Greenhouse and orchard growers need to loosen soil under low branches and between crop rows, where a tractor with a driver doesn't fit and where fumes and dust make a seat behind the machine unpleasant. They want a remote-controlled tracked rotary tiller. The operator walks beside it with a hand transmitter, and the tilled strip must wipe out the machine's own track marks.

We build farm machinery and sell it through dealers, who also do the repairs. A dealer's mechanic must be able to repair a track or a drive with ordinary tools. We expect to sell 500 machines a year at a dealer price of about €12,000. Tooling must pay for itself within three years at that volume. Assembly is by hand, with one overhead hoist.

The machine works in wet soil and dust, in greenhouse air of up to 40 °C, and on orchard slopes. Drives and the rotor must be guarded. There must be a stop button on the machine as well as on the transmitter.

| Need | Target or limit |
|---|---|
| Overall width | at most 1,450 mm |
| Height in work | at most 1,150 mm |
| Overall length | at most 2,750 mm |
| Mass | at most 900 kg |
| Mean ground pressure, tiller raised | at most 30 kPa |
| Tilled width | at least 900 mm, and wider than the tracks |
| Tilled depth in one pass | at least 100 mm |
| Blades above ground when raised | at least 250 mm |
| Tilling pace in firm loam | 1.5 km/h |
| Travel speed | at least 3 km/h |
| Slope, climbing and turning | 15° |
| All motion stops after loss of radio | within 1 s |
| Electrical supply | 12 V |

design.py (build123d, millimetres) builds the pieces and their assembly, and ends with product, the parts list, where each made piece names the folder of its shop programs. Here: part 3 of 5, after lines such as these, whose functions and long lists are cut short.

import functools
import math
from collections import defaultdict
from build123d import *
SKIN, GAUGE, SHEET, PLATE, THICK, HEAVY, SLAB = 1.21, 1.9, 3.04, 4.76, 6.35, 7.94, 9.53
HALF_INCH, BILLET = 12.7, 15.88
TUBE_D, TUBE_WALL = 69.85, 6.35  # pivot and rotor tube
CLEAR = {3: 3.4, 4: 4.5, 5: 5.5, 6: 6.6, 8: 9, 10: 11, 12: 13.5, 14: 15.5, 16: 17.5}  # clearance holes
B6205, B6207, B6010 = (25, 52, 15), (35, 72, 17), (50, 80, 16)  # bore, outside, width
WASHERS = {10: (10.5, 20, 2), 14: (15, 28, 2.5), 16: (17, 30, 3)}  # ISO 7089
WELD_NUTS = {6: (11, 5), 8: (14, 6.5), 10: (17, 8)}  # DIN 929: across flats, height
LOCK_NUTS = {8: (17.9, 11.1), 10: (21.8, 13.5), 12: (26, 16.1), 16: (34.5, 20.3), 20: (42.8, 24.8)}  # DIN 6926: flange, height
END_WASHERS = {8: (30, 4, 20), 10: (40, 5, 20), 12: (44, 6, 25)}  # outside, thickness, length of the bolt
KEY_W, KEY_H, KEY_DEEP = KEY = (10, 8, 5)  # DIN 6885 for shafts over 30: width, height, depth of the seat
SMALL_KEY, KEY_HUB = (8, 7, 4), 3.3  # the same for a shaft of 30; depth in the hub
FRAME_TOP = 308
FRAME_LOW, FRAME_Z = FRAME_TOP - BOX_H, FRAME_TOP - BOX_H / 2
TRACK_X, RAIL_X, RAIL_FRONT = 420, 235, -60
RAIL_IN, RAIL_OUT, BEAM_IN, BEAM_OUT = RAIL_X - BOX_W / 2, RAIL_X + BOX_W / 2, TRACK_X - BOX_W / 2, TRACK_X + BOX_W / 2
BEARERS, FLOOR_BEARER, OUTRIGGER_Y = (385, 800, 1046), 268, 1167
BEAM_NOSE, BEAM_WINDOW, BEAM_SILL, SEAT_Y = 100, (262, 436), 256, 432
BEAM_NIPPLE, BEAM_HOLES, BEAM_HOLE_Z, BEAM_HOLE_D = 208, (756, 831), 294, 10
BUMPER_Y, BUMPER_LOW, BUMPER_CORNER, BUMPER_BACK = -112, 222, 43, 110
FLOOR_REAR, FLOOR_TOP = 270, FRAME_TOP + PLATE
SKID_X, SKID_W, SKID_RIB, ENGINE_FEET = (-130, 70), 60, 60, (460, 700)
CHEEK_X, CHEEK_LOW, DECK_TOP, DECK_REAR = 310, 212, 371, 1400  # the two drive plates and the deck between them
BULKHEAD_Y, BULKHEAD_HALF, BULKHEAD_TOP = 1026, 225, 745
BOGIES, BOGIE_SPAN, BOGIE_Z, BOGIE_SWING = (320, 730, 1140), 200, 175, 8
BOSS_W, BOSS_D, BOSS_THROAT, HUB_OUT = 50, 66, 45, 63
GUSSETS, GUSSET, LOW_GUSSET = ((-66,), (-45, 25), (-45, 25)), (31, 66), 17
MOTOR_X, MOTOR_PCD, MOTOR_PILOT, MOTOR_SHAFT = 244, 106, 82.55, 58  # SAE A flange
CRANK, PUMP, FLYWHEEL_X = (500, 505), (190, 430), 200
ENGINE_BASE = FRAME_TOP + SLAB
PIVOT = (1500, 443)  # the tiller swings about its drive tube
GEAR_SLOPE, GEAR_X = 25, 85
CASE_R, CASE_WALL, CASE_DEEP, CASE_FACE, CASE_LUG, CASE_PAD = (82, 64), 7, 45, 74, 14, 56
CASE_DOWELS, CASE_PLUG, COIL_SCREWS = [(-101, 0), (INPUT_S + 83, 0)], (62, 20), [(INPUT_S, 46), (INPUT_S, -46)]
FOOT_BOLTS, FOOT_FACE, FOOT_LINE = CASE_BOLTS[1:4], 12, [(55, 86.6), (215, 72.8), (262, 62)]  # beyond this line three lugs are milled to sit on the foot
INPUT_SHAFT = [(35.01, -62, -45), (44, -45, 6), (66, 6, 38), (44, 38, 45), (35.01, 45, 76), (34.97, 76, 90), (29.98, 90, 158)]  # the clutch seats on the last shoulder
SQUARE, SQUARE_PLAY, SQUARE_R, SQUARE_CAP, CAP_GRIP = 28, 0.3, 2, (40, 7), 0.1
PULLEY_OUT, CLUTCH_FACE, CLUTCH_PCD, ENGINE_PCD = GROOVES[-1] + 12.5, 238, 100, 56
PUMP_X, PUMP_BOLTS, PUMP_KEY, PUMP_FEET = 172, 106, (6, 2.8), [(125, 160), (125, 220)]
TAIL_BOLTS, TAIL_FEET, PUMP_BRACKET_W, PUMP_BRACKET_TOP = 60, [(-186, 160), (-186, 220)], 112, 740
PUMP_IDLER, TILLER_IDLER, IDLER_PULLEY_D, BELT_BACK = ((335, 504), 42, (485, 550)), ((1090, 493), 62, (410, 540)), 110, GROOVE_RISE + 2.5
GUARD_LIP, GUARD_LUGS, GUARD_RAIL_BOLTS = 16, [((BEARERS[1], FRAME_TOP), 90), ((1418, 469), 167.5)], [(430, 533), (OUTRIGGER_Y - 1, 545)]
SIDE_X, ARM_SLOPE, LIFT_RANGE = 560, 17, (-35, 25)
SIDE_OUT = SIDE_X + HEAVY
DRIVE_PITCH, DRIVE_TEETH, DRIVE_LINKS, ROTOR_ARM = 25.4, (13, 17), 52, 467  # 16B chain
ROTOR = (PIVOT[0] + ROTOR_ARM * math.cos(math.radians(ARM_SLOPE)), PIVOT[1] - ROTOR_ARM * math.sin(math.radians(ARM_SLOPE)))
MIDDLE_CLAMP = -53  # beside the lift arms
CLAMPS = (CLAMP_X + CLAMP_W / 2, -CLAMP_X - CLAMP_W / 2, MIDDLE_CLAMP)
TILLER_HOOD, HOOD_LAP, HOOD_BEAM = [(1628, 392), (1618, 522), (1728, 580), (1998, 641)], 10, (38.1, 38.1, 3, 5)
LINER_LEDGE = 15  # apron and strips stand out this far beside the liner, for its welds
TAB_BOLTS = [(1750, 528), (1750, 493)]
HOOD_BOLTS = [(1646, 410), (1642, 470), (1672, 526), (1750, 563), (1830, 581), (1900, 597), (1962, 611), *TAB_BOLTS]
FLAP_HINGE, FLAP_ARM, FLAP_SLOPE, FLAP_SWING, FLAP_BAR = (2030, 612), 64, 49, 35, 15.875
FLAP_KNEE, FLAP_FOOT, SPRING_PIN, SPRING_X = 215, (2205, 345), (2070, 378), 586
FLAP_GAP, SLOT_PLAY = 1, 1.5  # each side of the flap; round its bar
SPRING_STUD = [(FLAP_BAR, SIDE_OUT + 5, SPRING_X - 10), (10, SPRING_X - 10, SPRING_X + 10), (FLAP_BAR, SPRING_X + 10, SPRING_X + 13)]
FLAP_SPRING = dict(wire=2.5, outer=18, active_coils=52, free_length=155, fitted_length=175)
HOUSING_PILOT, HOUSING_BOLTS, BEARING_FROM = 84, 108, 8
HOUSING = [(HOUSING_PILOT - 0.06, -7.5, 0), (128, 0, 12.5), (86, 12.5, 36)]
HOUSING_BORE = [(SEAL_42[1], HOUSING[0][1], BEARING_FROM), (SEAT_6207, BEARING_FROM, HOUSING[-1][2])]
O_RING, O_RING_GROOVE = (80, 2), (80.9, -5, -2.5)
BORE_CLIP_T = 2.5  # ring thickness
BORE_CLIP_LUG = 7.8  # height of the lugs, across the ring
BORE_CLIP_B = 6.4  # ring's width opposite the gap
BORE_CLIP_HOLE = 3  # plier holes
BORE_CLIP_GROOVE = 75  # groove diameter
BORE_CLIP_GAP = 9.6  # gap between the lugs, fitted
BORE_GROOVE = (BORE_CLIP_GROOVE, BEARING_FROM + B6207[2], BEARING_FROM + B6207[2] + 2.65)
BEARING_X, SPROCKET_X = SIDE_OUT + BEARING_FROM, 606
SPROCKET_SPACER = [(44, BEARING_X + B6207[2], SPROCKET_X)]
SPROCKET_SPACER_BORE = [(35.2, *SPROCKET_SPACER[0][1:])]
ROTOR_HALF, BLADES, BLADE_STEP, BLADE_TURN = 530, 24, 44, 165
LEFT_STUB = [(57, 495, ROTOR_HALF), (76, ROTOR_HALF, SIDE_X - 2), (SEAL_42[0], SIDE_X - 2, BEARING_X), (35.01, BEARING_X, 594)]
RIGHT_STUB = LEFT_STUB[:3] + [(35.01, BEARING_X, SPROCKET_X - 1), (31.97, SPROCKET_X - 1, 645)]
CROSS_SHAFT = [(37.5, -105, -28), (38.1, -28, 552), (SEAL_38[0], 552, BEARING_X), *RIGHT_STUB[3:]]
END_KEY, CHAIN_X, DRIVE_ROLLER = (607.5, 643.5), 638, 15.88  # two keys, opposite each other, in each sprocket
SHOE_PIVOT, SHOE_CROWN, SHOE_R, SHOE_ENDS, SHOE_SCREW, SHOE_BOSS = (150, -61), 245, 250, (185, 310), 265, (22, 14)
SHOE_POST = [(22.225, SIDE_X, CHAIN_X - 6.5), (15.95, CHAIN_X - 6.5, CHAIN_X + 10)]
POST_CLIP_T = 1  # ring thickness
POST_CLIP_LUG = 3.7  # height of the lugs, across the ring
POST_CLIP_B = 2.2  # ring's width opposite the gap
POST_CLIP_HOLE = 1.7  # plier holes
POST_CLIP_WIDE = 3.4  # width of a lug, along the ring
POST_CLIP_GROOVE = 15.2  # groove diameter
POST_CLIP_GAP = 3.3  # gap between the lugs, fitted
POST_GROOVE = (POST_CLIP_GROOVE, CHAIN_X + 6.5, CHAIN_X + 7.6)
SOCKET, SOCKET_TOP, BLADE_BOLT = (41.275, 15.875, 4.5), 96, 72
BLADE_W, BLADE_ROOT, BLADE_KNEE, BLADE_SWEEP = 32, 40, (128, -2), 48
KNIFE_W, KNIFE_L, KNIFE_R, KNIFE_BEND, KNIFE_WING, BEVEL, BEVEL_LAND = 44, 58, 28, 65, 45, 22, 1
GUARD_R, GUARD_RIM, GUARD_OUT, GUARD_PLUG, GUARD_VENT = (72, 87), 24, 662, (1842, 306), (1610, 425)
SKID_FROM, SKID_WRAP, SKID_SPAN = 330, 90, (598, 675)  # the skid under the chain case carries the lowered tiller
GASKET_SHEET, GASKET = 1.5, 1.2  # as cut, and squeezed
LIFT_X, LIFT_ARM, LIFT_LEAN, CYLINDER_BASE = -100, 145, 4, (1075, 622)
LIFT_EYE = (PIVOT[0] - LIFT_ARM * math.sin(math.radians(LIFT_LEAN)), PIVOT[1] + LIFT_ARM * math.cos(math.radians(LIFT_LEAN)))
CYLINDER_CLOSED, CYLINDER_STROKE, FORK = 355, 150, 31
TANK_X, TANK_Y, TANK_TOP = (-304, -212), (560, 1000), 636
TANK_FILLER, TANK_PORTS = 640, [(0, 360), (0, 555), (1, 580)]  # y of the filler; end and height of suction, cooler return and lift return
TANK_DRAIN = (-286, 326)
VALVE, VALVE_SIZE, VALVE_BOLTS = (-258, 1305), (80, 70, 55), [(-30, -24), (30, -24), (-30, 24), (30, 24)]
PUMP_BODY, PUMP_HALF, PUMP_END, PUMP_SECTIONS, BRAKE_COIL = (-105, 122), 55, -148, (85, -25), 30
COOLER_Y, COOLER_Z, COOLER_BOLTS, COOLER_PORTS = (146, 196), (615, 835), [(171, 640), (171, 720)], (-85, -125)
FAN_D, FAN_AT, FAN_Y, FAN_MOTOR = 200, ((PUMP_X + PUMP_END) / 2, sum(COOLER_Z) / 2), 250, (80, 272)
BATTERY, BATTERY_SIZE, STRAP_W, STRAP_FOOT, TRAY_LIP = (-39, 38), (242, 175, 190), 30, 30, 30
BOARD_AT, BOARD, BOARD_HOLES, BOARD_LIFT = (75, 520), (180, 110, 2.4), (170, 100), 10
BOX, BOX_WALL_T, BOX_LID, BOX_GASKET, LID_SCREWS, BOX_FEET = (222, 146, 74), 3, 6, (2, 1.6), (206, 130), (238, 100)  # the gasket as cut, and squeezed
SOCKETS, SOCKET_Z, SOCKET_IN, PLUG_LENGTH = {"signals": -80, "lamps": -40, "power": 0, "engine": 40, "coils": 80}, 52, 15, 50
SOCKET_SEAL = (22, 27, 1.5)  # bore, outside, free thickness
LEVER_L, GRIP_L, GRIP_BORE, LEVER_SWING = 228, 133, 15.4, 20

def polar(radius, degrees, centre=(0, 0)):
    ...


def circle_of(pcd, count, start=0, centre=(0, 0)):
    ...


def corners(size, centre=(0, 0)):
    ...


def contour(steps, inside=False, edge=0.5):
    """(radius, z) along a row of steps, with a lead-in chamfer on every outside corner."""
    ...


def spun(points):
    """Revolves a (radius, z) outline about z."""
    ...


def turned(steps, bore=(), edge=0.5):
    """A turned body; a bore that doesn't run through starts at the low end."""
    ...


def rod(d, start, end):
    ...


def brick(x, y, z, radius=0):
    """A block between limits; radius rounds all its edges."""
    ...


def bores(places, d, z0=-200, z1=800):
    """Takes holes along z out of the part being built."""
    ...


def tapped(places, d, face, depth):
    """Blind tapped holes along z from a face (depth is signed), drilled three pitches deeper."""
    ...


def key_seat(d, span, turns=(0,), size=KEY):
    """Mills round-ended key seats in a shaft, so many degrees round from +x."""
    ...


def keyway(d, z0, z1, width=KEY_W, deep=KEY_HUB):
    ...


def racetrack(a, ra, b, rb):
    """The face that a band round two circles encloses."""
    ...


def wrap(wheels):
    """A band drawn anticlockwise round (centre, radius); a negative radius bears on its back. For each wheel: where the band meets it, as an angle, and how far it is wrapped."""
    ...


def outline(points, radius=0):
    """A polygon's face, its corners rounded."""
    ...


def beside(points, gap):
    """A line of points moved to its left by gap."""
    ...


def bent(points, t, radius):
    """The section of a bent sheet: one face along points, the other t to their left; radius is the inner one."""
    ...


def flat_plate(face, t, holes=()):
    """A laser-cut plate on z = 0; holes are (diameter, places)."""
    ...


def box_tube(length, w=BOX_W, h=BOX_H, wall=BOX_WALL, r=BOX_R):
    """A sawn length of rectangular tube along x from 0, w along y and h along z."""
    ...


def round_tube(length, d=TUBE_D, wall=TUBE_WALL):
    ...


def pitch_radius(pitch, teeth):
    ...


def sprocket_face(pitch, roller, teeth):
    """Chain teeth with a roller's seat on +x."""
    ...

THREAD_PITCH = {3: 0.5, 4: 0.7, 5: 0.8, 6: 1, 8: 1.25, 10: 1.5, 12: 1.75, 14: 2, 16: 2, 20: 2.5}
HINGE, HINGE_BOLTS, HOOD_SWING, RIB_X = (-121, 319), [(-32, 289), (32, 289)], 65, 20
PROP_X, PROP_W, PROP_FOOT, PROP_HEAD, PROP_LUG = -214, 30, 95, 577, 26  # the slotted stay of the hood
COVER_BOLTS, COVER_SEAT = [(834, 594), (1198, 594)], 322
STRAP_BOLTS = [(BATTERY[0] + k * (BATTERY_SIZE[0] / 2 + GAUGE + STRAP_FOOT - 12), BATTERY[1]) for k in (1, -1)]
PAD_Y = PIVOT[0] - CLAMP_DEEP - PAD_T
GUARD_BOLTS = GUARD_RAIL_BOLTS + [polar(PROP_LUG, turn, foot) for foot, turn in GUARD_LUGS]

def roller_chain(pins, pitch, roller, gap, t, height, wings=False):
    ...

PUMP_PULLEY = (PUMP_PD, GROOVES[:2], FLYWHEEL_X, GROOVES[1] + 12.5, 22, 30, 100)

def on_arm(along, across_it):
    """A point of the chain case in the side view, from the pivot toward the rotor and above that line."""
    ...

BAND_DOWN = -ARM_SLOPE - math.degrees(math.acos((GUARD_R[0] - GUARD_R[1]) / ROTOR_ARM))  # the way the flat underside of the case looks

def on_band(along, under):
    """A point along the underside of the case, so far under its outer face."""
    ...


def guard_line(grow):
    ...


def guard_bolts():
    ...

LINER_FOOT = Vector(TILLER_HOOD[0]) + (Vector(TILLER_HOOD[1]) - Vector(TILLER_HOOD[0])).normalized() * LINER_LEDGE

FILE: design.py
def make_hood_strip():
    """Bolted to a side plate; its crook is filled, and shuts the end of the hood's box."""
    with BuildPart() as strip:
        with BuildSketch():
            add(outline(beside(TILLER_HOOD, -0.05) + beside(TILLER_HOOD, -38)[::-1], 5))
            add(outline([HOOD_BOLTS[1], *beside([tuple(LINER_FOOT)[:2], TILLER_HOOD[2]], -SHEET - LINER_LEDGE), HOOD_BOLTS[2]]))
            add(racetrack(HOOD_BOLTS[3], 16, TAB_BOLTS[-1], 14))
        extrude(amount=HEAVY)
        bores(HOOD_BOLTS, 8)
    return strip.part


FLAP_BAR_AT = polar(FLAP_ARM, -FLAP_SLOPE, FLAP_HINGE)


def make_flap():
    """The trailing board that levels the soil; it lies on its two bars."""
    top, knee = beside([polar(-8, -FLAP_SLOPE, FLAP_HINGE), polar(FLAP_KNEE, -FLAP_SLOPE, FLAP_HINGE)], FLAP_BAR / 2)
    with BuildPart() as flap:
        extrude(bent([top, knee, FLAP_FOOT], SHEET, 4), amount=SIDE_X - FLAP_GAP, both=True)
    return flap.part


FLAP_BAR_L = 2 * SPRING_STUD[0][1]


def make_flap_bar():
    with BuildPart() as bar:
        Cylinder(FLAP_BAR / 2, FLAP_BAR_L)
    return bar.part


def make_spring_stud():
    """Welded on each end of the flap's second bar; a spring hooks into its neck."""
    with BuildPart() as stud:
        add(turned(SPRING_STUD, edge=0))
    return stud.part

def make_flap_spring():
    return round_tube(FLAP_SPRING["fitted_length"], FLAP_SPRING["outer"], FLAP_SPRING["wire"])


def make_bearing_housing():
    with BuildPart() as housing:
        add(turned(HOUSING, HOUSING_BORE))
        bores([(0, 0)], *BORE_GROOVE)
        add(turned([(HOUSING_PILOT, *O_RING_GROOVE[1:])], [O_RING_GROOVE], edge=0), mode=Mode.SUBTRACT)
        bores(circle_of(HOUSING_BOLTS, 4), CLEAR[8])
    return housing.part


def make_sprocket_spacer():
    with BuildPart() as spacer:
        add(turned(SPROCKET_SPACER, SPROCKET_SPACER_BORE))
    return spacer.part


def make_rotor_tube():
    return round_tube(2 * ROTOR_HALF)


def make_left_stub():
    with BuildPart() as stub:
        add(turned(LEFT_STUB))
    return stub.part


def make_right_stub():
    with BuildPart() as stub:
        add(turned(RIGHT_STUB))
        key_seat(32, END_KEY, turns=(0, 180))
        tapped([(0, 0)], 10, RIGHT_STUB[-1][2], -20)
    return stub.part


SQUARE_CUTTER = 19.05


def make_cross_shaft():
    """From the gearbox's hollow hub through the right tube to the chain."""
    d, tip, end = CROSS_SHAFT[0]
    with BuildPart() as shaft:
        add(turned(CROSS_SHAFT))
        for k in (1, -1):  # two flats end in a shoulder, and two in the cutter's round
            add(brick(sorted((k * SQUARE / 2, k * d)), (-d, d), (tip, end)), mode=Mode.SUBTRACT)
            extrude(Plane.YZ * outline(corners((d, 2 * (end - tip)), (k * (SQUARE + d) / 2, tip)), SQUARE_CUTTER / 2), amount=d, both=True, mode=Mode.SUBTRACT)
        key_seat(32, END_KEY, turns=(0, 180))
        tapped([(0, 0)], 10, CROSS_SHAFT[-1][2], -20)
    return shaft.part


SOCKET_FOOT = 29


def make_blade_socket():
    """Stands on the rotor tube along +x."""
    with BuildPart() as socket:
        add(box_tube(SOCKET_TOP - SOCKET_FOOT, *SOCKET, r=3).moved(Pos(SOCKET_FOOT, 0, 0)))
        bores([(0, 0)], TUBE_D)
        bores([(BLADE_BOLT, 0)], 10.5)
    return socket.part


def knife_planes(hand):
    """The frames of a blade's flat knife and of its bent wing, on the outer face: x along it, y to the cutting edge, z into the steel (times hand)."""
    knife = Plane((*BLADE_KNEE, -hand * THICK / 2), x_dir=(*polar(1, -BLADE_SWEEP), 0), z_dir=(0, 0, 1))
    bend = Axis(knife.from_local_coords((KNIFE_L, 0, hand * (KNIFE_R + THICK))), knife.y_dir * -hand)
    start = knife.shift_origin(knife.from_local_coords((KNIFE_L, 0, 0)))
    return knife, Plane(Face.make_rect(1, 1, start).rotate(bend, KNIFE_BEND).center(), x_dir=knife.x_dir.rotate(Axis((0, 0, 0), bend.direction), KNIFE_BEND),
                        z_dir=knife.z_dir.rotate(Axis((0, 0, 0), bend.direction), KNIFE_BEND)), bend


BEVEL_SPANS = ((4, KNIFE_L + 30), (-30, KNIFE_WING + 2))


def blade(hand, ground=True):
    """A curved knife on the rotor's axis z, its wing bent toward hand * z."""
    knife, wing, bend = knife_planes(hand)
    on_knife = lambda x, y: tuple(knife.from_local_coords((x, y, 0)))[:2]
    edge = [(BLADE_ROOT, -BLADE_W / 2), (SOCKET_TOP + 8, -BLADE_W / 2), on_knife(6, -KNIFE_W / 2), on_knife(KNIFE_L, -KNIFE_W / 2),
            on_knife(KNIFE_L, KNIFE_W / 2), on_knife(0, KNIFE_W / 2), (SOCKET_TOP + 34, BLADE_W / 2 + 1), (SOCKET_TOP + 8, BLADE_W / 2), (BLADE_ROOT, BLADE_W / 2)]
    section = lambda plane, x: Face(Wire.make_polygon([plane.from_local_coords((x, y, hand * z)) for y, z in corners((KNIFE_W, THICK), (0, THICK / 2))]))
    with BuildPart() as piece:
        extrude(outline(edge), amount=THICK / 2, both=True)
        add(Solid.revolve(section(knife, KNIFE_L), KNIFE_BEND, bend))
        add(Solid.extrude(section(wing, 0), wing.x_dir * KNIFE_WING))
        bores([(BLADE_BOLT, 0)], 10.5)
        high = THICK - BEVEL_LAND
        wedge = [(KNIFE_W / 2 - high / math.tan(math.radians(BEVEL)), 0), (KNIFE_W / 2, high), (KNIFE_W / 2 + 1, high), (KNIFE_W / 2 + 1, 0)]
        for plane, (x0, x1) in zip((knife, wing), BEVEL_SPANS * ground):
            add(Solid.extrude(Face(Wire.make_polygon([plane.from_local_coords((x0, y, hand * z)) for y, z in wedge])), plane.x_dir * (x1 - x0)), mode=Mode.SUBTRACT)
    return piece.part


def make_left_blade():
    return blade(1)


def make_right_blade():
    return blade(-1)


def make_guard_rim():
    return flat_plate(guard_line(GUARD_RIM) - guard_line(0), PLATE, [(CLEAR[8], guard_bolts())])


def make_guard_gasket():
    return flat_plate(guard_line(GUARD_RIM) - guard_line(2), GASKET_SHEET, [(CLEAR[8], guard_bolts())])


BAND_FROM, PLUG_BOSS = SIDE_OUT + GASKET + PLATE, 28


def make_guard_band():
    """One strip rolled round both ends and welded shut in the middle of its upper side."""
    with BuildPart() as band:
        extrude(guard_line(SHEET) - guard_line(0), amount=GUARD_OUT - BAND_FROM, dir=(0, 0, 1))
        add(rod(CLEAR[12], *((*on_band(SHOE_SCREW, under), GUARD_OUT - CHAIN_X) for under in (0, -SHEET))), mode=Mode.SUBTRACT)
    return band.part


def make_case_skid():
    """A wearing strip on the band, under the rotor."""
    sides = [Wire([Edge.make_line(on_band(SKID_FROM, t), polar(r := GUARD_R[1] + SHEET + t, BAND_DOWN, ROTOR)),
                   Edge.make_three_point_arc(*(polar(r, BAND_DOWN + SKID_WRAP * k / 2, ROTOR) for k in range(3)))]) for t in (0, THICK)]
    ends = [Edge.make_line(sides[0] @ u, sides[1] @ u) for u in (0, 1)]
    with BuildPart() as skid:
        extrude(Face(Wire([*sides[0].edges(), *sides[1].edges(), *ends])), amount=SKID_SPAN[1] - SKID_SPAN[0], dir=(0, 0, 1))
    return skid.part


def make_guard_lid():
    return flat_plate(guard_line(SHEET), SHEET, [(PLUG_BOSS + 0.3, [GUARD_PLUG, GUARD_VENT])])


def chain_runs(shoe):
    """The chain's way with the shoe's centre there: on each wheel, its wrap and the run after it, both in pitches."""
    wheels = wrap([(PIVOT, pitch_radius(DRIVE_PITCH, DRIVE_TEETH[0])), (shoe, -SHOE_R - DRIVE_ROLLER / 2), (ROTOR, pitch_radius(DRIVE_PITCH, DRIVE_TEETH[1]))])
    steps = [2 * math.degrees(math.asin(DRIVE_PITCH / 2 / r)) for _, r, _, _ in wheels]
    return [(centre, r, on, step, sweep / step, math.dist(polar(r, on + sweep, centre), polar(r_after, on + sweep, after)) / DRIVE_PITCH)
            for (centre, r, on, sweep), (after, r_after, *_), step in zip(wheels, wheels[1:] + wheels[:1], steps)]


@functools.cache
def shoe_centre():
    """The centre of the shoe's crown, pressed in until the chain is taut."""
    low, high = -SHOE_R - 60, -SHOE_R
    while high - low > 0.001:
        middle = (low + high) / 2
        low, high = (middle, high) if sum(sum(run[4:]) for run in chain_runs(on_arm(SHOE_CROWN, middle))) < DRIVE_LINKS else (low, middle)
    return on_arm(SHOE_CROWN, high)


def drive_chain_pins():
    """The tiller chain's pins, anticlockwise in the side view, and the angle of a roller on each sprocket."""
    pins, seats, s = [], [], 0
    for centre, r, on, step, wrapped, run in chain_runs(shoe_centre()):
        seats.append(on + s * step)
        while s < wrapped + run and len(pins) < DRIVE_LINKS:
            angle = on + min(s, wrapped) * step
            pins.append(polar(max(s - wrapped, 0) * DRIVE_PITCH, angle + 90, polar(r, angle, centre)))
            s += 1
        s -= wrapped + run
    return pins, seats[::2]


SHOE_BACK = -24  # its underside, inside the band's outer face


def make_chain_shoe():
    """The chain's rollers run on its crown, between the inner plates."""
    pivot, lean = on_arm(*SHOE_PIVOT), lambda s: 90 - ARM_SLOPE - math.degrees(math.asin((s - SHOE_CROWN) / SHOE_R))
    front, top, rear = (polar(SHOE_R, lean(s), shoe_centre()) for s in (SHOE_ENDS[0], SHOE_CROWN, SHOE_ENDS[1]))
    back = [rear, on_band(SHOE_ENDS[1] + 4, SHOE_BACK), on_band(SHOE_ENDS[0] + 30, SHOE_BACK), on_arm(SHOE_PIVOT[0], SHOE_PIVOT[1] - 10), on_arm(SHOE_PIVOT[0], SHOE_PIVOT[1] + 10), front]
    with BuildPart() as shoe:
        with BuildSketch():
            with BuildLine():
                ThreePointArc(front, top, rear)
                Polyline(*back)
            make_face()
            with Locations(pivot):
                Circle(13.5)
        extrude(amount=HALF_INCH, dir=(0, 0, 1))
        bores([pivot], SHOE_POST[1][0] + 0.35)
    return shoe.part


def make_shoe_post():
    with BuildPart() as post:
        add(spun([(0, SIDE_X), (SHOE_POST[0][0] / 2, SIDE_X), *contour(SHOE_POST)[2:], (0, SHOE_POST[1][2])]))
        add(turned([(SHOE_POST[0][0], *POST_GROOVE[1:])], [POST_GROOVE], edge=0), mode=Mode.SUBTRACT)
    return post.part


def make_drive_chain():
    return roller_chain(drive_chain_pins()[0], DRIVE_PITCH, DRIVE_ROLLER, 17, 3.5, 21)


def chain_sprocket(teeth, seat):
    """A stock 16B sprocket; seat is the angle of a roller from its first keyway."""
    with BuildPart() as sprocket:
        extrude(Pos(0, 0, CHAIN_X - 8) * Rot(0, 0, seat) * sprocket_face(DRIVE_PITCH, DRIVE_ROLLER, teeth), amount=16)
        add(rod(66, (0, 0, SPROCKET_X), (0, 0, CHAIN_X)))
        bores([(0, 0)], 32)
        keyway(32, 600, 650)
        add(brick((-16 - KEY_HUB, 0), (-KEY_W / 2, KEY_W / 2), (600, 650)), mode=Mode.SUBTRACT)
    return sprocket.part


def make_small_sprocket():
    return chain_sprocket(DRIVE_TEETH[0], 180 - GEAR_SLOPE - drive_chain_pins()[1][0])


def make_large_sprocket():
    return chain_sprocket(DRIVE_TEETH[1], -drive_chain_pins()[1][1])


# ---------------------------------------------------------------- bought parts, modelled simply
HEX = {4: (7, 2.8, 3.2), 5: (8, 3.5, 4.7), 6: (10, 4, 5.2), 8: (13, 5.3, 6.8), 10: (16, 6.4, 8.4), 12: (18, 7.5, 10.8), 14: (21, 8.8, 12.8), 16: (24, 10, 14.8), 20: (30, 12.5, 18)}  # across flats, head, nut


def hexagon(flats, z0, z1):
    return Solid.extrude(Face(Wire.make_polygon([(*p, z0) for p in circle_of(flats / math.cos(math.pi / 6), 6)])), (0, 0, z1 - z0))


def make_bolt(d, length):
    with BuildPart() as bolt:
        add([hexagon(HEX[d][0], 0, HEX[d][1]), rod(d, (0, 0, -length), (0, 0, 0))])
    return bolt.part


def make_cap_screw(d, length):
    head, key = {3: (5.5, 2.5), 4: (7, 3), 5: (8.5, 4), 8: (13, 6), 10: (16, 8), 12: (18, 10)}[d]
    with BuildPart() as screw:
        add([rod(head, (0, 0, 0), (0, 0, d)), rod(d, (0, 0, -length), (0, 0, 0))])
        add(hexagon(key, d / 2, d), mode=Mode.SUBTRACT)
    return screw.part


def make_nut(d, flange=0):
    with BuildPart() as nut:
        add(hexagon(HEX[d][0], 0, d if flange else HEX[d][2]))
        if flange:
            add(spun([(0, 0), (flange / 2, 0), (flange / 2, d * 0.15), (HEX[d][0] / 2 - 1, d * 0.35), (0, d * 0.35)]))
        bores([(0, 0)], d)
    return nut.part


def make_lock_nut(d):
    """DIN 6926: the nylon ring lies in the round collar above the hexagon."""
    flange, high = LOCK_NUTS[d]
    with BuildPart() as nut:
        add([make_nut(d, flange), rod(HEX[d][0] - 0.5, (0, 0, d), (0, 0, high))])
        bores([(0, 0)], d)
    return nut.part


def make_bore_clip_ring():
    outer = BORE_CLIP_GROOVE / 2  # it presses on the groove's floor
    reach, across = outer - BORE_CLIP_LUG + BORE_CLIP_HOLE, BORE_CLIP_GAP / 2 + BORE_CLIP_HOLE  # a plier hole from the middle of the ring, and of the gap
    turn = math.asin(across / reach)
    with BuildPart() as ring:
        with BuildSketch() as flat:
            Circle(outer + BORE_CLIP_B)
            with Locations((0, -0.2 * BORE_CLIP_B)):
                Circle(outer - 0.8 * BORE_CLIP_B, mode=Mode.SUBTRACT)  # off centre: the ring thins towards its lugs
            with Locations(Location((0, 0, 0), (0, 0, math.degrees(turn)))):
                with Locations((-BORE_CLIP_GAP / 4, -outer)):
                    Rectangle(2 * BORE_CLIP_HOLE + BORE_CLIP_GAP / 2, 2 * BORE_CLIP_LUG)
            mirror(about=Plane.YZ)
            Circle(outer, mode=Mode.INTERSECT)
            Rectangle(BORE_CLIP_GAP, 2 * outer, align=(Align.CENTER, Align.MAX), mode=Mode.SUBTRACT)
            fillet(flat.vertices(), 0.2 * BORE_CLIP_B)
            with Locations(*[(side * across, -reach * math.cos(turn)) for side in (-1, 1)]):
                Circle(BORE_CLIP_HOLE / 2, mode=Mode.SUBTRACT)  # for the pliers
        extrude(amount=BORE_CLIP_T)
    return ring.part


def make_post_clip_ring():
    inner = POST_CLIP_GROOVE / 2  # it sits on the groove's floor
    across = POST_CLIP_GAP / 2 + POST_CLIP_WIDE / 2  # from the middle to a plier hole
    with BuildPart() as ring:
        with BuildSketch() as flat:
            with Locations((0, 0.2 * POST_CLIP_B)):
                Circle(inner + 0.8 * POST_CLIP_B)  # off centre: the ring thins towards its lugs
            with Locations((-across, -0.6 * inner), (across, -0.6 * inner)):
                Rectangle(POST_CLIP_WIDE, inner + POST_CLIP_LUG, align=(Align.CENTER, Align.MAX))
            Circle(inner + POST_CLIP_LUG, mode=Mode.INTERSECT)
            Circle(inner, mode=Mode.SUBTRACT)
            Rectangle(POST_CLIP_GAP, inner + 2 * POST_CLIP_LUG, align=(Align.CENTER, Align.MAX), mode=Mode.SUBTRACT)
            fillet(flat.vertices(), 0.15 * POST_CLIP_B)
            down = math.sqrt((inner + POST_CLIP_LUG - POST_CLIP_HOLE) ** 2 - across**2)
            with Locations((-across, -down), (across, -down)):
                Circle(POST_CLIP_HOLE / 2, mode=Mode.SUBTRACT)  # for the pliers
        extrude(amount=POST_CLIP_T)
    return ring.part


def make_weld_nut(d):
    with BuildPart() as nut:
        add(hexagon(WELD_NUTS[d][0], 0, WELD_NUTS[d][1]))
        bores([(0, 0)], d)
    return nut.part


def make_shoulder_screw():
    """ISO 7379 10 x 10, its shoulder standing on z = 0."""
    with BuildPart() as screw:
        add([rod(16, (0, 0, 10), (0, 0, 17)), rod(9.97, (0, 0, 0), (0, 0, 10)), rod(8, (0, 0, -13), (0, 0, 0))])
        add(hexagon(5, 13, 17), mode=Mode.SUBTRACT)
    return screw.part


def make_nipple(flush=False):
    with BuildPart() as nipple:
        add([hexagon(7, 0, 3), rod(6, (0, 0, -5.5), (0, 0, 0))])
        if not flush:
            add(spun([(0, 3), (3, 3), (2.45, 4.4), (2.45, 5.8), (3.25, 6.8), (3.25, 7.9), (1.6, 10.5), (0, 10.5)]))
    return nipple.part


def make_grease_cup():
    with BuildPart() as cup:
        add([rod(6, (0, 0, -6), (0, 0, 0)), hexagon(10, 0, 5), turned([(18, 5, 18)], edge=2)])
    return cup.part


def make_o_ring():
    with BuildPart() as ring:
        Torus(sum(O_RING) / 2, O_RING[1] / 2)
    return ring.part


def make_cable_adjuster():
    """The hollow screw that the sheath of a Bowden cable ends in, its cup on z = 0."""
    with BuildPart() as adjuster:
        add([hexagon(8, 0, 10), rod(6, (0, 0, -20), (0, 0, 0))])
        bores([(0, 0)], 2.5)
        bores([(0, 0)], 5.2, 3, 10)
    return adjuster.part


def make_ring(bore, outside, width):
    with BuildPart() as ring:
        Cylinder(outside / 2, width, align=(Align.CENTER, Align.CENTER, Align.MIN))
        if bore:
            bores([(0, 0)], bore)
    return ring.part


def make_race(size, outer):
    bore, outside, width = size
    between, play = bore + 0.32 * (outside - bore), 0.1 * outer
    inner = turned([(between + 6 * play, 0, width / 3 - play), (between + 4 + 6 * play, width / 3 - play, width * 2 / 3 + play), (between + 6 * play, width * 2 / 3 + play, width)], edge=0)
    with BuildPart() as ring:
        add(rod(outside, (0, 0, 0), (0, 0, width)) - inner if outer else inner - rod(bore, (0, 0, 0), (0, 0, width)))
    return ring.part


def make_key(length, size=KEY):
    """DIN 6885 A, its foot on x = 0 and its length about z = 0."""
    with BuildPart() as key:
        with BuildSketch(Plane.YZ):
            SlotOverall(length, size[0], rotation=90)
        extrude(amount=size[1])
    return key.part


IDLER_STUD_L = 30


def make_idler_pulley(idler):
    """A flat idler on sealed bearings, about its middle."""
    half = idler[1] / 2
    with BuildPart() as wheel:
        add(turned([(IDLER_PULLEY_D, -half, half)], [(20.2, -half, -4), (26.2, -4, 4), (20.2, 4, half)], edge=0))
        for k in (1, -1):
            add(turned([(IDLER_PULLEY_D - 8, *sorted((k * 2, k * half)))], [(52, *sorted((k * 2, k * half)))], edge=0), mode=Mode.SUBTRACT)
    return wheel.part


def make_idler_stud(idler, middle, face):
    """Its collar reaches from the pulley to the plate's face."""
    half, reach = idler[1] / 2, abs(face - middle)
    with BuildPart() as stud:
        add(turned([(20, -half, -3.9), (26, -3.9, 3.9), (20, 3.9, half + 1), (12, half + 1, reach + IDLER_STUD_L)], edge=0))
        add(hexagon(24, half + 1, reach))
    return stud.part


def make_shaft_seal(size):
    """Type AS: the air side on z = 0, the sprung lip toward +z."""
    r, h, w = size[0] / 2, (size[1] - size[0]) / 2, size[2]
    ring = [(0.93, 0), (1, 0.1), (1, 0.9), (0.93, 1), (0.76, 1), (0.72, 0.95), (0.72, 0.28)]
    lip = [(0.3, 0.28), (0.25, 0.42), (0.3, 0.56), (0.3, 0.76), (0.36, 0.8), (0.36, 0.88), (0.3, 0.95), (0.23, 0.95), (0, 0.72), (0.205, 0.28), (0.22, 0)]
    with BuildPart() as seal:
        with BuildSketch(Plane.XZ):
            with BuildLine():
                Polyline(*[(r + a * h, b * w) for a, b in ring], *[(r + a * w, b * w) for a, b in lip], close=True)
            make_face()
            with Locations((r + 0.34 * w, 0.66 * w)):
                Circle(0.07 * w)
            with BuildLine():
                Polyline(*[(r + a * w, b * w) for a, b in [(0.25, 0.02), (0.25, 0.2), (0, 0.1), (0, 0.04)]], close=True)
            make_face()
        revolve(axis=Axis.Z)
    return seal.part


PLUG_L = 12


def make_plug_boss():
    return make_ring(16, PLUG_BOSS, PLUG_L)


def make_oil_plug(breather=False):
    with BuildPart() as plug:
        add([rod(21, (0, 0, 0), (0, 0, 3)), rod(16, (0, 0, -PLUG_L), (0, 0, 0))])
        if breather:
            add([hexagon(17, 3, 10), rod(18, (0, 0, 10), (0, 0, 18))])
        else:
            add(hexagon(8, -4.5, 3), mode=Mode.SUBTRACT)
    return plug.part


FLOAT, FILLER = (-42, 669), (-20, 410)


def make_engine():
    """Horizontal single-cylinder diesel: crankcase in front, head to the rear, fuel tank and coolant hopper on top."""
    y, z = CRANK
    with BuildPart() as engine:
        add([brick((-165, 105), (y - 160, y + 190), (ENGINE_BASE + 20, 680), 25), brick((-165, 105), (y - 75, y + 235), (ENGINE_BASE, ENGINE_BASE + 45)),
             brick((-135, 75), (y + 170, 885), (395, 645), 20), brick((-125, 65), (875, 960), (415, 610), 12), brick((-100, 40), (950, 1005), (445, 585), 20),
             brick((-185, 115), (295, 585), (670, 848), 35), brick((-155, 105), (595, 860), (635, 858), 25), brick((-190, -160), (y - 120, y + 210), (385, 640), 12)])
        add([rod(80, (*FILLER, 840), (*FILLER, 896)), rod(104, (-30, 705, 850), (-30, 705, 900)), rod(4, (*FLOAT, 890), (*FLOAT, 1002)),
             rod(130, (100, y, z), (124, y, z)), rod(85, (-60, y - 195, z + 95), (110, y - 195, z + 95)),  # main bearing, starter
             rod(125, (95, 940, 665), (95, 940, 850)), rod(48, (45, 930, 595), (85, 935, 675)),  # air cleaner, on the hand lever's side
             rod(115, (-135, 940, 660), (-135, 940, 835)), rod(44, (-105, 925, 595), (-125, 935, 670)), rod(36, (-135, 970, 812), (-258, 1000, 842))])  # silencer
        add(rod(70.2, (90, y, z), (130, y, z)), mode=Mode.SUBTRACT)
        bores([(x, foot) for x in SKID_X for foot in ENGINE_FEET], 14, ENGINE_BASE, ENGINE_BASE + 26)
    return engine.part


def make_float_tip():
    with BuildPart() as tip:
        Sphere(8)
        bores([(0, 0)], 4, -10, -7)
    return tip.part


def make_flywheel():
    with BuildPart() as wheel:
        add(spun([(0, 92), (35, 92), (35, 127), (212, 127), (212, 196), (165, 196), (155, 165), (80, 165), (70, FLYWHEEL_X), (15, FLYWHEEL_X), (15, FLYWHEEL_X + 5), (0, FLYWHEEL_X + 5)]))
        bores(circle_of(ENGINE_PCD, 3), 10, FLYWHEEL_X - 22, FLYWHEEL_X)
    return wheel.part


MOTOR_PORTS = (37, 80)


def make_track_motor():
    """Orbital motor with a spring-applied brake; z as in the final drive."""
    with BuildPart() as motor:
        with BuildSketch(Plane.XY.offset(MOTOR_X - 14)):
            RectangleRounded(104, 104, 12)
        extrude(amount=14)
        add([rod(MOTOR_PILOT, (0, 0, MOTOR_X), (0, 0, MOTOR_X + 5)), rod(80, (0, 0, 180), (0, 0, MOTOR_X - 10)), rod(90, (0, 0, 77), (0, 0, 185)), rod(80, (0, 0, MOTOR_PORTS[0]), (0, 0, 90)), brick((0, 42), (-30, 30), MOTOR_PORTS, 3)])
        bores(circle_of(MOTOR_PCD, 4, 45), CLEAR[12], MOTOR_X - 14, MOTOR_X)
        bores([(0, 0)], 32.2, MOTOR_X - 32, MOTOR_X + 6)
        bores([(0, 0)], 50.2, MOTOR_X - 32, MOTOR_X - 15.9)
    return motor.part


def make_motor_shaft():
    tip = MOTOR_X + MOTOR_SHAFT
    with BuildPart() as shaft:
        add([rod(50, (0, 0, MOTOR_X - 31.9), (0, 0, MOTOR_X - 16)), rod(32, (0, 0, MOTOR_X - 16), (0, 0, tip)), brick((0, 19), (-KEY_W / 2, KEY_W / 2), (tip - 48, tip - 3))])
    return shaft.part


def make_pump():
    """Two variable piston pumps, each with two control coils, the brakes' valve and a gear section, on an SAE A flange; z is the machine's x, y is up."""
    with BuildPart() as pump:
        with BuildSketch(Plane.XY.offset(PUMP_X - 14)):
            SlotOverall(PUMP_BOLTS + 26, 92, rotation=90)
        extrude(amount=14)
        add(rod(MOTOR_PILOT, (0, 0, PUMP_X), (0, 0, PUMP_X + 6)))
        add([rod(80, (0, 0, PUMP_BODY[1] - 5), (0, 0, PUMP_X - 5)), brick((-PUMP_HALF, PUMP_HALF), (-PUMP_HALF, PUMP_HALF), PUMP_BODY, 10), brick((-40, 40), (-40, 40), (PUMP_END, 0), 8)])
        add([rod(34, (0, 0, z), (0, PUMP_HALF + 45, z)) for z in (*(middle + dz for middle in PUMP_SECTIONS for dz in (-18, 18)), BRAKE_COIL)])
        bores(circle_of(TAIL_BOLTS, 2), 8, PUMP_END, PUMP_END + 16)
        bores([(0, PUMP_BOLTS / 2), (0, -PUMP_BOLTS / 2)], CLEAR[10], PUMP_X - 14, PUMP_X)
        bores([(0, 0)], 26.2, 140, 190)
    return pump.part


def make_pump_shaft():
    bore, end = PUMP_PULLEY[4], FLYWHEEL_X + PUMP_PULLEY[5]
    with BuildPart() as shaft:
        add([rod(26, (0, 0, 141), (0, 0, FLYWHEEL_X)), rod(bore, (0, 0, FLYWHEEL_X), (0, 0, end - 1)), brick((0, bore / 2 + 2.5), (-3, 3), (FLYWHEEL_X + 2, end - 3))])
        bores([(0, 0)], 8, end - 21, end)
    return shaft.part


def make_oil_cooler():
    """A bar-and-plate core between two tanks, with its fan behind; the air comes in at the grilles."""
    (y0, y1), (z0, z1), (x, z) = COOLER_Y, COOLER_Z, FAN_AT
    with BuildPart() as cooler:
        add([brick((PUMP_END, PUMP_X), COOLER_Y, COOLER_Z), rod(FAN_D, (x, y1, z), (x, FAN_Y, z)), rod(FAN_MOTOR[0], (x, y1, z), (x, FAN_MOTOR[1], z))])
        add([brick((PUMP_END + 35, PUMP_X - 35), (y0, y0 + 4), (low, low + 8)) for low in range(z0 + 10, z1 - 10, 12)], mode=Mode.SUBTRACT)
        add([rod(8, (face, *p), (face + way * 14, *p)) for face, way in ((PUMP_END, 1), (PUMP_X, -1)) for p in COOLER_BOLTS], mode=Mode.SUBTRACT)
    return cooler.part


def make_valve_block():
    """The lift's proportional 4/3 valve, a coil at each end, on a block with relief and load-holding valves."""
    w, deep, h = VALVE_SIZE
    with BuildPart() as block:
        add(brick((-w / 2, w / 2), (-deep / 2, deep / 2), (0, h)))
        add([brick((-18, 18), (-deep / 2, deep / 2), (h, h + 46)), rod(34, (0, -92, h + 23), (0, 92, h + 23))])
        bores(VALVE_BOLTS, CLEAR[8])
    return block.part


def make_clutch_coil():
    """On the gear case; z as on the input shaft."""
    with BuildPart() as field:
        add(spun([(26, CASE_FACE), (78, CASE_FACE), (78, CASE_FACE + 32), (58, CASE_FACE + 32), (58, CASE_FACE + 4), (26, CASE_FACE + 4)]))
        bores([(0, y) for _, y in COIL_SCREWS], CLEAR[8])
    return field.part


def make_clutch_rotor():
    """Rotor, armature and output hub of the clutch, engaged."""
    face, seat, top = CLUTCH_FACE - GEAR_X, INPUT_SHAFT[-1][1], INPUT_SHAFT[-1][2] + 1
    with BuildPart() as rotor:
        add(spun([(15, seat), (34, seat), (34, CASE_FACE + 33), (80, CASE_FACE + 33), (80, face - 22), (62, face - 22), (62, face), (35, face), (35, top), (15, top)]))
        keyway(30, 0, 200, SMALL_KEY[0])
        bores(circle_of(CLUTCH_PCD, 4), 8, face - 18, face)
    return rotor.part


CYLINDER_LENGTH, CYLINDER_PORTS = math.dist(CYLINDER_BASE, LIFT_EYE), (66, 252)


def cylinder_eye(x, way):
    return (rod(50, (x, -15, 0), (x, 15, 0)) + brick(sorted((x, x + way * 41)), (-15, 15), (-20, 20))) - rod(25.2, (x, -15, 0), (x, 15, 0))


def make_cylinder_barrel():
    """50/30 x 150, its rear pin along y at the origin, the rod toward +x, G3/8 ports toward +y."""
    front = CYLINDER_CLOSED - 41
    with BuildPart() as barrel:
        add([rod(60, (40, 0, 0), (front, 0, 0)), cylinder_eye(0, 1), *(rod(25, (x, 0, 0), (x, 40, 0)) for x in CYLINDER_PORTS)])
        add([rod(50, (62, 0, 0), (252, 0, 0)), rod(30.1, (250, 0, 0), (front, 0, 0))], mode=Mode.SUBTRACT)
    return barrel.part


def make_cylinder_rod():
    with BuildPart() as piston:
        add([rod(49.9, (62, 0, 0), (102, 0, 0)), rod(30, (62, 0, 0), (CYLINDER_CLOSED - 27, 0, 0)), cylinder_eye(CYLINDER_CLOSED, -1)])
    return piston.part


def make_battery():
    w, deep, h = BATTERY_SIZE
    with BuildPart() as battery:
        add(brick((-w / 2, w / 2), (-deep / 2, deep / 2), (0, h), 5))
        add([rod(17, (x, 60, h - 5), (x, 60, h + 17)) for x in (-95, 95)])
    return battery.part


def make_fuse_holder():
    with BuildPart() as holder:
        add(brick((-30, 30), (-12, 12), (0, 20), 3))
    return holder.part


def make_tank_cap():
    """A weld-on filler neck with breather cap and strainer."""
    with BuildPart() as cap:
        add([rod(35.6, (0, 0, -90), (0, 0, 0)), rod(44, (0, 0, 0), (0, 0, 8)), rod(52, (0, 0, 8), (0, 0, 26))])
    return cap.part


def make_tank_socket():
    with BuildPart() as socket:
        add(round_tube(22, 28, 5))
    return socket.part


def make_gland():
    with BuildPart() as gland:
        add([rod(20, (0, 0, -SKIN), (0, 0, 0)), rod(26, (0, 0, 0), (0, 0, 5)), rod(23, (0, 0, -SKIN - 2), (0, 0, -SKIN))])
        bores([(0, 0)], 15)
    return gland.part


def box_face(inside=False):
    """The enclosure in plan; its wall is thickened at the lid's screws."""
    with BuildSketch(mode=Mode.PRIVATE) as plan:
        RectangleRounded(BOX[0] - 2 * BOX_WALL_T * inside, BOX[1] - 2 * BOX_WALL_T * inside, 8 - BOX_WALL_T * inside)
        if inside:
            with Locations(*corners(LID_SCREWS)):
                Circle(7.5, mode=Mode.SUBTRACT)
    return plan.sketch


def make_control_box():
    """A die-cast enclosure on its back, with two flanges, four bosses for the board, and the sockets' holes in its lower side."""
    with BuildPart() as box:
        extrude(box_face(), amount=BOX[2])
        extrude(outline(corners((BOX_FEET[0] + 16, BOX_FEET[1] + 20)), 5), amount=6)
        extrude(Pos(0, 0, BOX_WALL_T) * box_face(True), amount=BOX[2], mode=Mode.SUBTRACT)
        add([rod(8, (*p, BOX_WALL_T), (*p, BOARD_LIFT)) for p in corners(BOARD_HOLES)])
        bores(corners(BOARD_HOLES), 3, BOX_WALL_T, BOARD_LIFT)
        bores(corners(LID_SCREWS), 4, BOX[2] - 12, BOX[2])
        bores(corners(BOX_FEET), CLEAR[5])
        add([rod(22.3, (x, -BOX[1], SOCKET_Z), (x, 5 - BOX[1] / 2, SOCKET_Z)) for x in SOCKETS.values()], mode=Mode.SUBTRACT)
    return box.part


def make_box_gasket():
    with BuildPart() as gasket:
        extrude(box_face() - box_face(True), amount=BOX_GASKET[0])
        bores(corners(LID_SCREWS), CLEAR[4])
    return gasket.part


def make_box_lid():
    with BuildPart() as lid:
        extrude(box_face(), amount=BOX_LID)
        extrude(box_face(True), amount=BOX_LID - BOX_WALL_T, mode=Mode.SUBTRACT)
        bores(corners(LID_SCREWS), CLEAR[4])
    return lid.part


def make_socket():
    """A panel socket, the panel's outer face on z = 0; its insert is keyed, and its seal lies in a recess of the flange."""
    with BuildPart() as socket:
        add(turned([(22, -SOCKET_IN, 0), (30, 0, 3), (24, 3, 15)], edge=0))
        add(make_ring(SOCKET_SEAL[0], SOCKET_SEAL[1] + 1.5, SOCKET_SEAL[2] * 0.8), mode=Mode.SUBTRACT)
    return socket.part


def make_plug():
    """Its ring screws on to the socket, and its gland grips the leads."""
    with BuildPart() as plug:
        add(turned([(30, 4, 20), (24, 20, 40), (19, 40, PLUG_LENGTH)], edge=0))
        bores([(0, 0)], 24, 4, 15)
    return plug.part


def make_panel_switch(kind):
    """22 mm panel controls and the receiver's dome, the panel's face on z = 0."""
    with BuildPart() as switch:
        add([rod(22, (0, 0, -42), (0, 0, 0)), rod(28, (0, 0, 0), (0, 0, 20))])
        if kind == "stop":
            add(spun([(0, 20), (8, 20), (8, 30), (20, 30), (20, 38), (12, 44), (0, 45)]))
        elif kind == "dome":
            add(spun([(0, 4), (19, 4), (19, 40), (14, 49), (0, 52)]))
        elif kind == "key":
            add(brick((-10, 10), (-1.5, 1.5), (20, 42)))
        else:
            add([rod(10, (0, 0, 15), (0, 66, 80)), Solid.make_sphere(18, Plane((0, 66, 80)))])
    return switch.part


def make_panel_nut():
    with BuildPart() as nut:
        add(hexagon(27, 0, 6))
        bores([(0, 0)], 22)
    return nut.part

def make_grip():
    with BuildPart() as grip:
        ribs = [(r, z + k * 20) for k in range(5) for r, z in ((16, 22), (15, 24), (16, 26))]
        add(spun([(GRIP_BORE / 2, 0), (22, 0), (22, 6), (16, 9), *ribs, (16, GRIP_L - 7), (18, GRIP_L - 6), (18, GRIP_L), (0, GRIP_L), (0, GRIP_L - 4), (GRIP_BORE / 2, GRIP_L - 4)]))
    return grip.part


# ---------------------------------------------------------------- where each copy sits, what it moves with, and when it goes in
PLACES, BODIES, STANDARD = defaultdict(list), defaultdict(list, frame=[]), {}
JOINS, JOINTS, LOOPS, COUPLES, FOLLOWERS, STOPS, SPRINGS, DRIVES, ROLLS, ORDER, CABLES = ([] for _ in range(11))
X, Y, Z = Vector(1, 0, 0), Vector(0, 1, 0), Vector(0, 0, 1)
SIDES = {1: "left", -1: "right"}


def put(piece, place=Location(), body="frame"):
    PLACES[piece].append(place)
    BODIES[body].append(name := f"{piece}-{len(PLACES[piece])}")
    return name


def copies(piece, shape):
    return [place * shape for place in PLACES[piece]]


def axial(x, yz, side=1, turn=0):
    """z outward along the machine's x on that side, from x; the piece's +x is turned up from the machine's +y."""
    return Location(Plane((side * x, *yz), x_dir=(0, *polar(1, turn)), z_dir=(side, 0, 0)))


def upright(x, t, side=1):
    """For a plate drawn in the side view: it lies from x to x + t on that side."""
    return axial(x if side > 0 else -x - t, (0, 0))


def facing(at, way, x_dir=None):
    return Location(Plane(at, x_dir=x_dir, z_dir=way) if x_dir else Plane(at, z_dir=way))


def sunk(place, face):
    """For a seal: its air side 1 mm under the face."""
    return place * Pos(0, 0, face - 1) * Rot(180, 0, 0)


def step(names, way=None, travel=150, **more):
    names = [names] if isinstance(names, str) else list(names)
    return {"put": names, **({"from": tuple(way), "travel": travel} if way else {}), **more}


def group(name, steps, way=None, travel=150, **more):
    return [{"group": name, "steps": steps}, step("@" + name, way, travel, **more)]


def join(how, name, *others):
    JOINS.extend([name, other, how] for other in others)
    return name


def hinge(name, on, yz, x=0, **more):
    JOINTS.append({"name": name, "type": "hinge", "on": on, "moves": name, "at": (x, *yz), "axis": (1, 0, 0), **more})
    return name


def female(d, a, b, pitch=None):
    return {"male": False, "d": d, "pitch": pitch or THREAD_PITCH[d], "from": tuple(a), "to": tuple(b)}


def male(d, a, b, pitch=None):
    return {**female(d, a, b, pitch), "male": True}


def bolt(d, length, place, body="frame", cap=False):
    name = f"{'Cap screw' if cap else 'Bolt'} M{d}x{length}"
    STANDARD[name] = {"bought": f"{'ISO4762' if cap else 'ISO4017'} M{d}x{length}", "finish": "zinc steel"}
    return put(name, place, body)


def nut(d, place, body="frame"):
    STANDARD[f"Nut M{d}"] = {"bought": f"ISO4032 M{d}", "finish": "zinc steel"}
    return put(f"Nut M{d}", place, body)


def flange_nut(d, place, body="frame"):
    STANDARD[f"Flange nut M{d}"] = {"bought": f"nylon-insert flange lock nut DIN 6926 M{d}", "material": "steel", "finish": "zinc steel", "grams": round(d ** 3 / 70), "threads": [female(d, (0, 0, 0), (0, 0, LOCK_NUTS[d][1]))]}
    return put(f"Flange nut M{d}", place, body)


def weld_nuts(d, places, on):
    STANDARD[f"Weld nut M{d}"] = {"bought": f"hexagon weld nut DIN 929 M{d}", "material": "mild steel", "finish": "#141414 paint", "grams": d * d // 10, "threads": [female(d, (0, 0, 0), (0, 0, WELD_NUTS[d][1]))]}
    return [join("weld", put(f"Weld nut M{d}", place), on) for place in places]


def washer(d, place, body="frame"):
    STANDARD[f"Washer M{d}"] = {"bought": f"ISO7089 M{d}", "finish": "zinc steel"}
    return put(f"Washer M{d}", place, body)


def pin_and_nut(piece, steps, place, body, travel):
    """A headed pin; washer and lock nut draw up on its shoulder and leave the fork free."""
    way, seat = way_of(place, (0, 0, 1)), place * Pos(0, 0, steps[-1][1])
    return [step(put(piece, place, body), -way, travel), step(washer(16, seat, body), way, 30), step(flange_nut(16, seat * Pos(0, 0, WASHERS[16][2]), body), way, 30)]


def bearing(size, place, housing, shaft, still, turning):
    """A sealed ball bearing, its outer ring pressed into housing and its inner ring onto shaft; its clearance is C3, for the two fits. With no housing named, the outer ring slides into its seat."""
    number, grams = {B6205: (6205, 130), B6207: (6207, 290), B6010: (6010, 260)}[size]
    sold = f"ball bearing {number}-2RS C3, {size[0]} x {size[1]} x {size[2]}"
    for ring, share in (("outer", 0.65), ("inner", 0.35)):
        STANDARD[f"Bearing {number} {ring}"] = {"bought": sold, "material": "bearing steel", "finish": "steel", "grams": round(grams * share)}
    outer = put(f"Bearing {number} outer", place, still)
    return [join("press", outer, housing) if housing else outer, join("press", put(f"Bearing {number} inner", place, turning), shaft)]


def key(span, d, place, shaft, body, size=KEY):
    length, (w, h, deep) = round(span[1] - span[0]), size
    STANDARD[f"Key {length}"] = {"bought": f"parallel key DIN 6885 A {w} x {h} x {length}", "material": "steel C45", "finish": "steel", "grams": round(w * h * length * 0.0075)}
    return put(f"Key {length}", place * Pos(d / 2 - deep, 0, sum(span) / 2), body)


def way_of(place, local):
    return Plane(place).from_local_coords(local) - place.position


def end_bolt(d, place, body):
    """A large washer and a bolt, set with threadlocker, that keep a keyed hub on its shaft."""
    outside, t, length = END_WASHERS[d]
    STANDARD[f"End washer M{d}"] = {"bought": f"large washer {CLEAR[d]} x {outside} x {t}", "material": "steel", "finish": "zinc steel", "grams": outside * outside * t // 180}
    out = way_of(place, (0, 0, 1))
    return [step(put(f"End washer M{d}", place, body), out, 10), step(bolt(d, length, place * Pos(0, 0, t), body), out, length + 2)]


def weld_frame():
    along_y = lambda x, y: Location((x, y, FRAME_Z), (0, 0, 90))
    clamp_pad = lambda x, on: join("weld", put("Clamp pad", facing((x, PAD_Y, PIVOT[1]), Y, -X)), on)
    outrigger = put("Outrigger", Pos(-BEAM_IN, OUTRIGGER_Y, FRAME_Z))
    rails = [join("weld", put("Rail", along_y(k * RAIL_X, RAIL_FRONT)), outrigger) for k in SIDES]
    bearers = [join("weld", put("Bearer", Pos(-RAIL_IN, y, FRAME_Z)), *rails) for y in (*BEARERS, FLOOR_BEARER)]
    stubs = [[join("weld", put("Outrigger stub", Pos(min(k * RAIL_OUT, k * BEAM_IN), y, FRAME_Z)), rail) for y in BEARERS[:2]] for k, rail in zip(SIDES, rails)]
    steps = [step(outrigger), step(rails, -Y), step(bearers, Z), step(stubs[0] + stubs[1], Z)]
    named = {"outrigger": outrigger}
    for (k, word), (stub, middle) in zip(SIDES.items(), stubs):
        beam = join("weld", put(f"{word.capitalize()} beam", along_y(k * TRACK_X, BEAM_NOSE)), outrigger, stub, middle)
        seat = join("weld", put("Spring seat", facing((k * TRACK_X, SEAT_Y + SLAB, FRAME_Z), -Y, X)), beam)
        # Each bracket is welded to the cross tube over it too, which takes its twist in a turn.
        brackets = [join("weld", put("Bogie bracket", Pos(k * TRACK_X, y, BOGIE_Z)), beam, over) for y, over in zip(BOGIES, (stub, middle, outrigger))]
        gussets = [join("weld", put("Gusset", facing((k * BEAM_OUT, y + dy + k * THICK / 2, FRAME_LOW), -Y * k, X * k)), beam, bracket)
                   for y, bracket, offsets in zip(BOGIES, brackets, GUSSETS) for dy in offsets]
        gussets.append(join("weld", put("Low gusset", facing((k * BEAM_OUT, BOGIES[0] + LOW_GUSSET + k * THICK / 2, FRAME_LOW), -Y * k, X * k)), beam, brackets[0]))
        nipple_at = Pos(k * TRACK_X, BEAM_NIPPLE, FRAME_TOP)
        plate = join("weld", put("Drive plate", upright(CHEEK_X, SLAB, k)), outrigger)
        pad = clamp_pad(k * CLAMPS[0], plate)
        stay = join("weld", put("Cover stay", facing((0, BEARERS[0], 0), -Y * k, X * k)), stub)
        rail = join("weld", put("Cover rail", upright(COVER_SEAT - PLATE, PLATE, k)), stay, outrigger)
        steps += group(f"{word} beam", [step(beam), step(seat, -Y, 350), step(brackets, -Z), step(gussets, X * k), step(weld_nuts(6, [nipple_at], beam), Z, 20)], X * k)
        steps += [step(plate, Y), step(pad, Y), step(stay, Z), step(rail, Z), step(weld_nuts(8, [axial(PLATE - COVER_SEAT, p, -k) for p in COVER_BOLTS + GUARD_RAIL_BOLTS * (k > 0)], rail), -X * k, 20)]
        named[k] = dict(brackets=brackets, plate=plate, stay=stay, nipple=nipple_at * Pos(0, 0, WELD_NUTS[6][1]))
    deck = join("weld", put("Deck", Pos(0, 0, DECK_TOP - SLAB)), named[1]["plate"], named[-1]["plate"])
    foot = join("weld", put("Gearbox foot", upright(GEAR_X + FOOT_FACE, BILLET)), deck)
    lugs = [join("weld", put("Cylinder lug", upright(LIFT_X + dx, SLAB)), bearers[2], outrigger) for dx in (FORK / 2, -FORK / 2 - SLAB)]
    strut = join("weld", put("Lift strut", upright(MIDDLE_CLAMP - SLAB / 2, SLAB)), bearers[2], outrigger, deck)
    bulkhead = join("weld", put("Bulkhead", facing((0, BULKHEAD_Y + PLATE, 0), -Y, X)), bearers[2], *lugs, strut)
    braces = [join("weld", put("Bulkhead brace", upright(BULKHEAD_HALF - THICK, THICK, k)), bulkhead, rail) for k, rail in zip(SIDES, rails)]
    bumper = join("weld", put("Bumper"), *rails)
    floor = join("weld", put("Floor", Pos(0, 0, FRAME_TOP)), bumper, bearers[-1], *rails)
    skids = [join("weld", put("Engine skid", Pos(x, 0, FRAME_TOP)), *bearers[:2]) for x in SKID_X]
    ribs = [join("weld", put("Skid rib", upright(abs(x) + SKID_W / 2 - THICK - 2, THICK, 1 if x > 0 else -1)), skid, *bearers[:2]) for x, skid in zip(SKID_X, skids)]
    x = sum(TANK_X) / 2
    inner, outer = (put("Tank side", Pos(x, sum(TANK_Y) / 2) * Rot(0, 0, turn)) for turn in (0, 180))
    top = join("weld", put("Tank top"), join("weld", inner, outer, rails[1]), outer)
    cap = join("weld", put("Tank filler", Pos(x, TANK_FILLER, TANK_TOP)), top)
    sockets = [join("weld", put("Tank socket", facing((x, TANK_Y[end], z), Y * (2 * end - 1))), top) for end, z in TANK_PORTS]
    drain_at = facing((TANK_DRAIN[0], TANK_Y[0], TANK_DRAIN[1]), -Y)
    boss = join("weld", put("Drain boss", drain_at), top)
    steps += [step(deck, Y, 300), *[step(f, Z) for f in (foot, *lugs, strut)], step(clamp_pad(MIDDLE_CLAMP, strut), Y), step(bulkhead, Z), step(braces, Z), step(bumper, -Y, 250), step(floor, Z), step(skids, Z), step(ribs, -Z)]
    steps.append(step(weld_nuts(8, [facing((x, BUMPER_Y + PLATE, z), Y) for x, z in HINGE_BOLTS], bumper), Y, 20))
    steps += [step(weld_nuts(d, [facing((*p, FRAME_TOP), -Z) for p in places], floor), -Z, 100) for d, places in ((8, STRAP_BOLTS), (10, PUMP_FEET + TAIL_FEET))]
    steps.append(step(join("weld", put("Pump guard"), floor, stubs[0][0], named[1]["stay"]), Z, 300))
    for (at, turn), on, hole in zip(GUARD_LUGS, (stubs[0][1], named[1]["plate"]), GUARD_BOLTS[2:]):
        lug = join("weld", put("Stay lug", axial(COVER_SEAT - PLATE, at, 1, turn)), on)
        steps += [step(lug, X, 60), step(weld_nuts(8, [axial(PLATE - COVER_SEAT, hole, -1)], lug), -X, 20)]
    steps.append(step(join("weld", put("Stay lug", axial(PROP_X - PLATE, (PROP_FOOT, FLOOR_TOP), 1, 90)), floor), Z))
    steps.append(step(join("weld", put("Battery tray", Pos(*BATTERY, FLOOR_TOP)), floor), Z))
    steps += group("oil tank", [step(inner), step(outer, -X), step(top, Z, 400), step(cap, Z), step([*sockets[:2], boss], -Y), step(sockets[2], Y)], Z, 400)
    ORDER.extend(steps + [step(put("Oil plug", drain_at * Pos(0, 0, PLUG_L)), -Y, 30)])
    return named


def wheel_pair(piece, name, on, housing, x, yz):
    """A live axle in two bearings, with a wheel and a nut on each end."""
    hinge(name, on, yz, x)
    axle = put("Axle", axial(x, yz), name)
    steps, wheels = [], []
    for k in SIDES:
        place = axial(k * x, yz, k, 18 * len(PLACES["Axle"]))
        rings = bearing(B6205, place * Pos(0, 0, BOSS_W / 2 - B6205[2]), housing, axle, on, name)
        wheels.append(put(piece, place, name))
        steps += [step(axle, -X, 150)] * (k < 0) + [step(rings, X * k, 90)]
    for k, wheel in zip(SIDES, wheels):
        steps += [step(wheel, X * k, 70), step(flange_nut(16, axial(k * x + HUB_OUT, yz, k), name), X * k, 40)]
    return steps, wheels
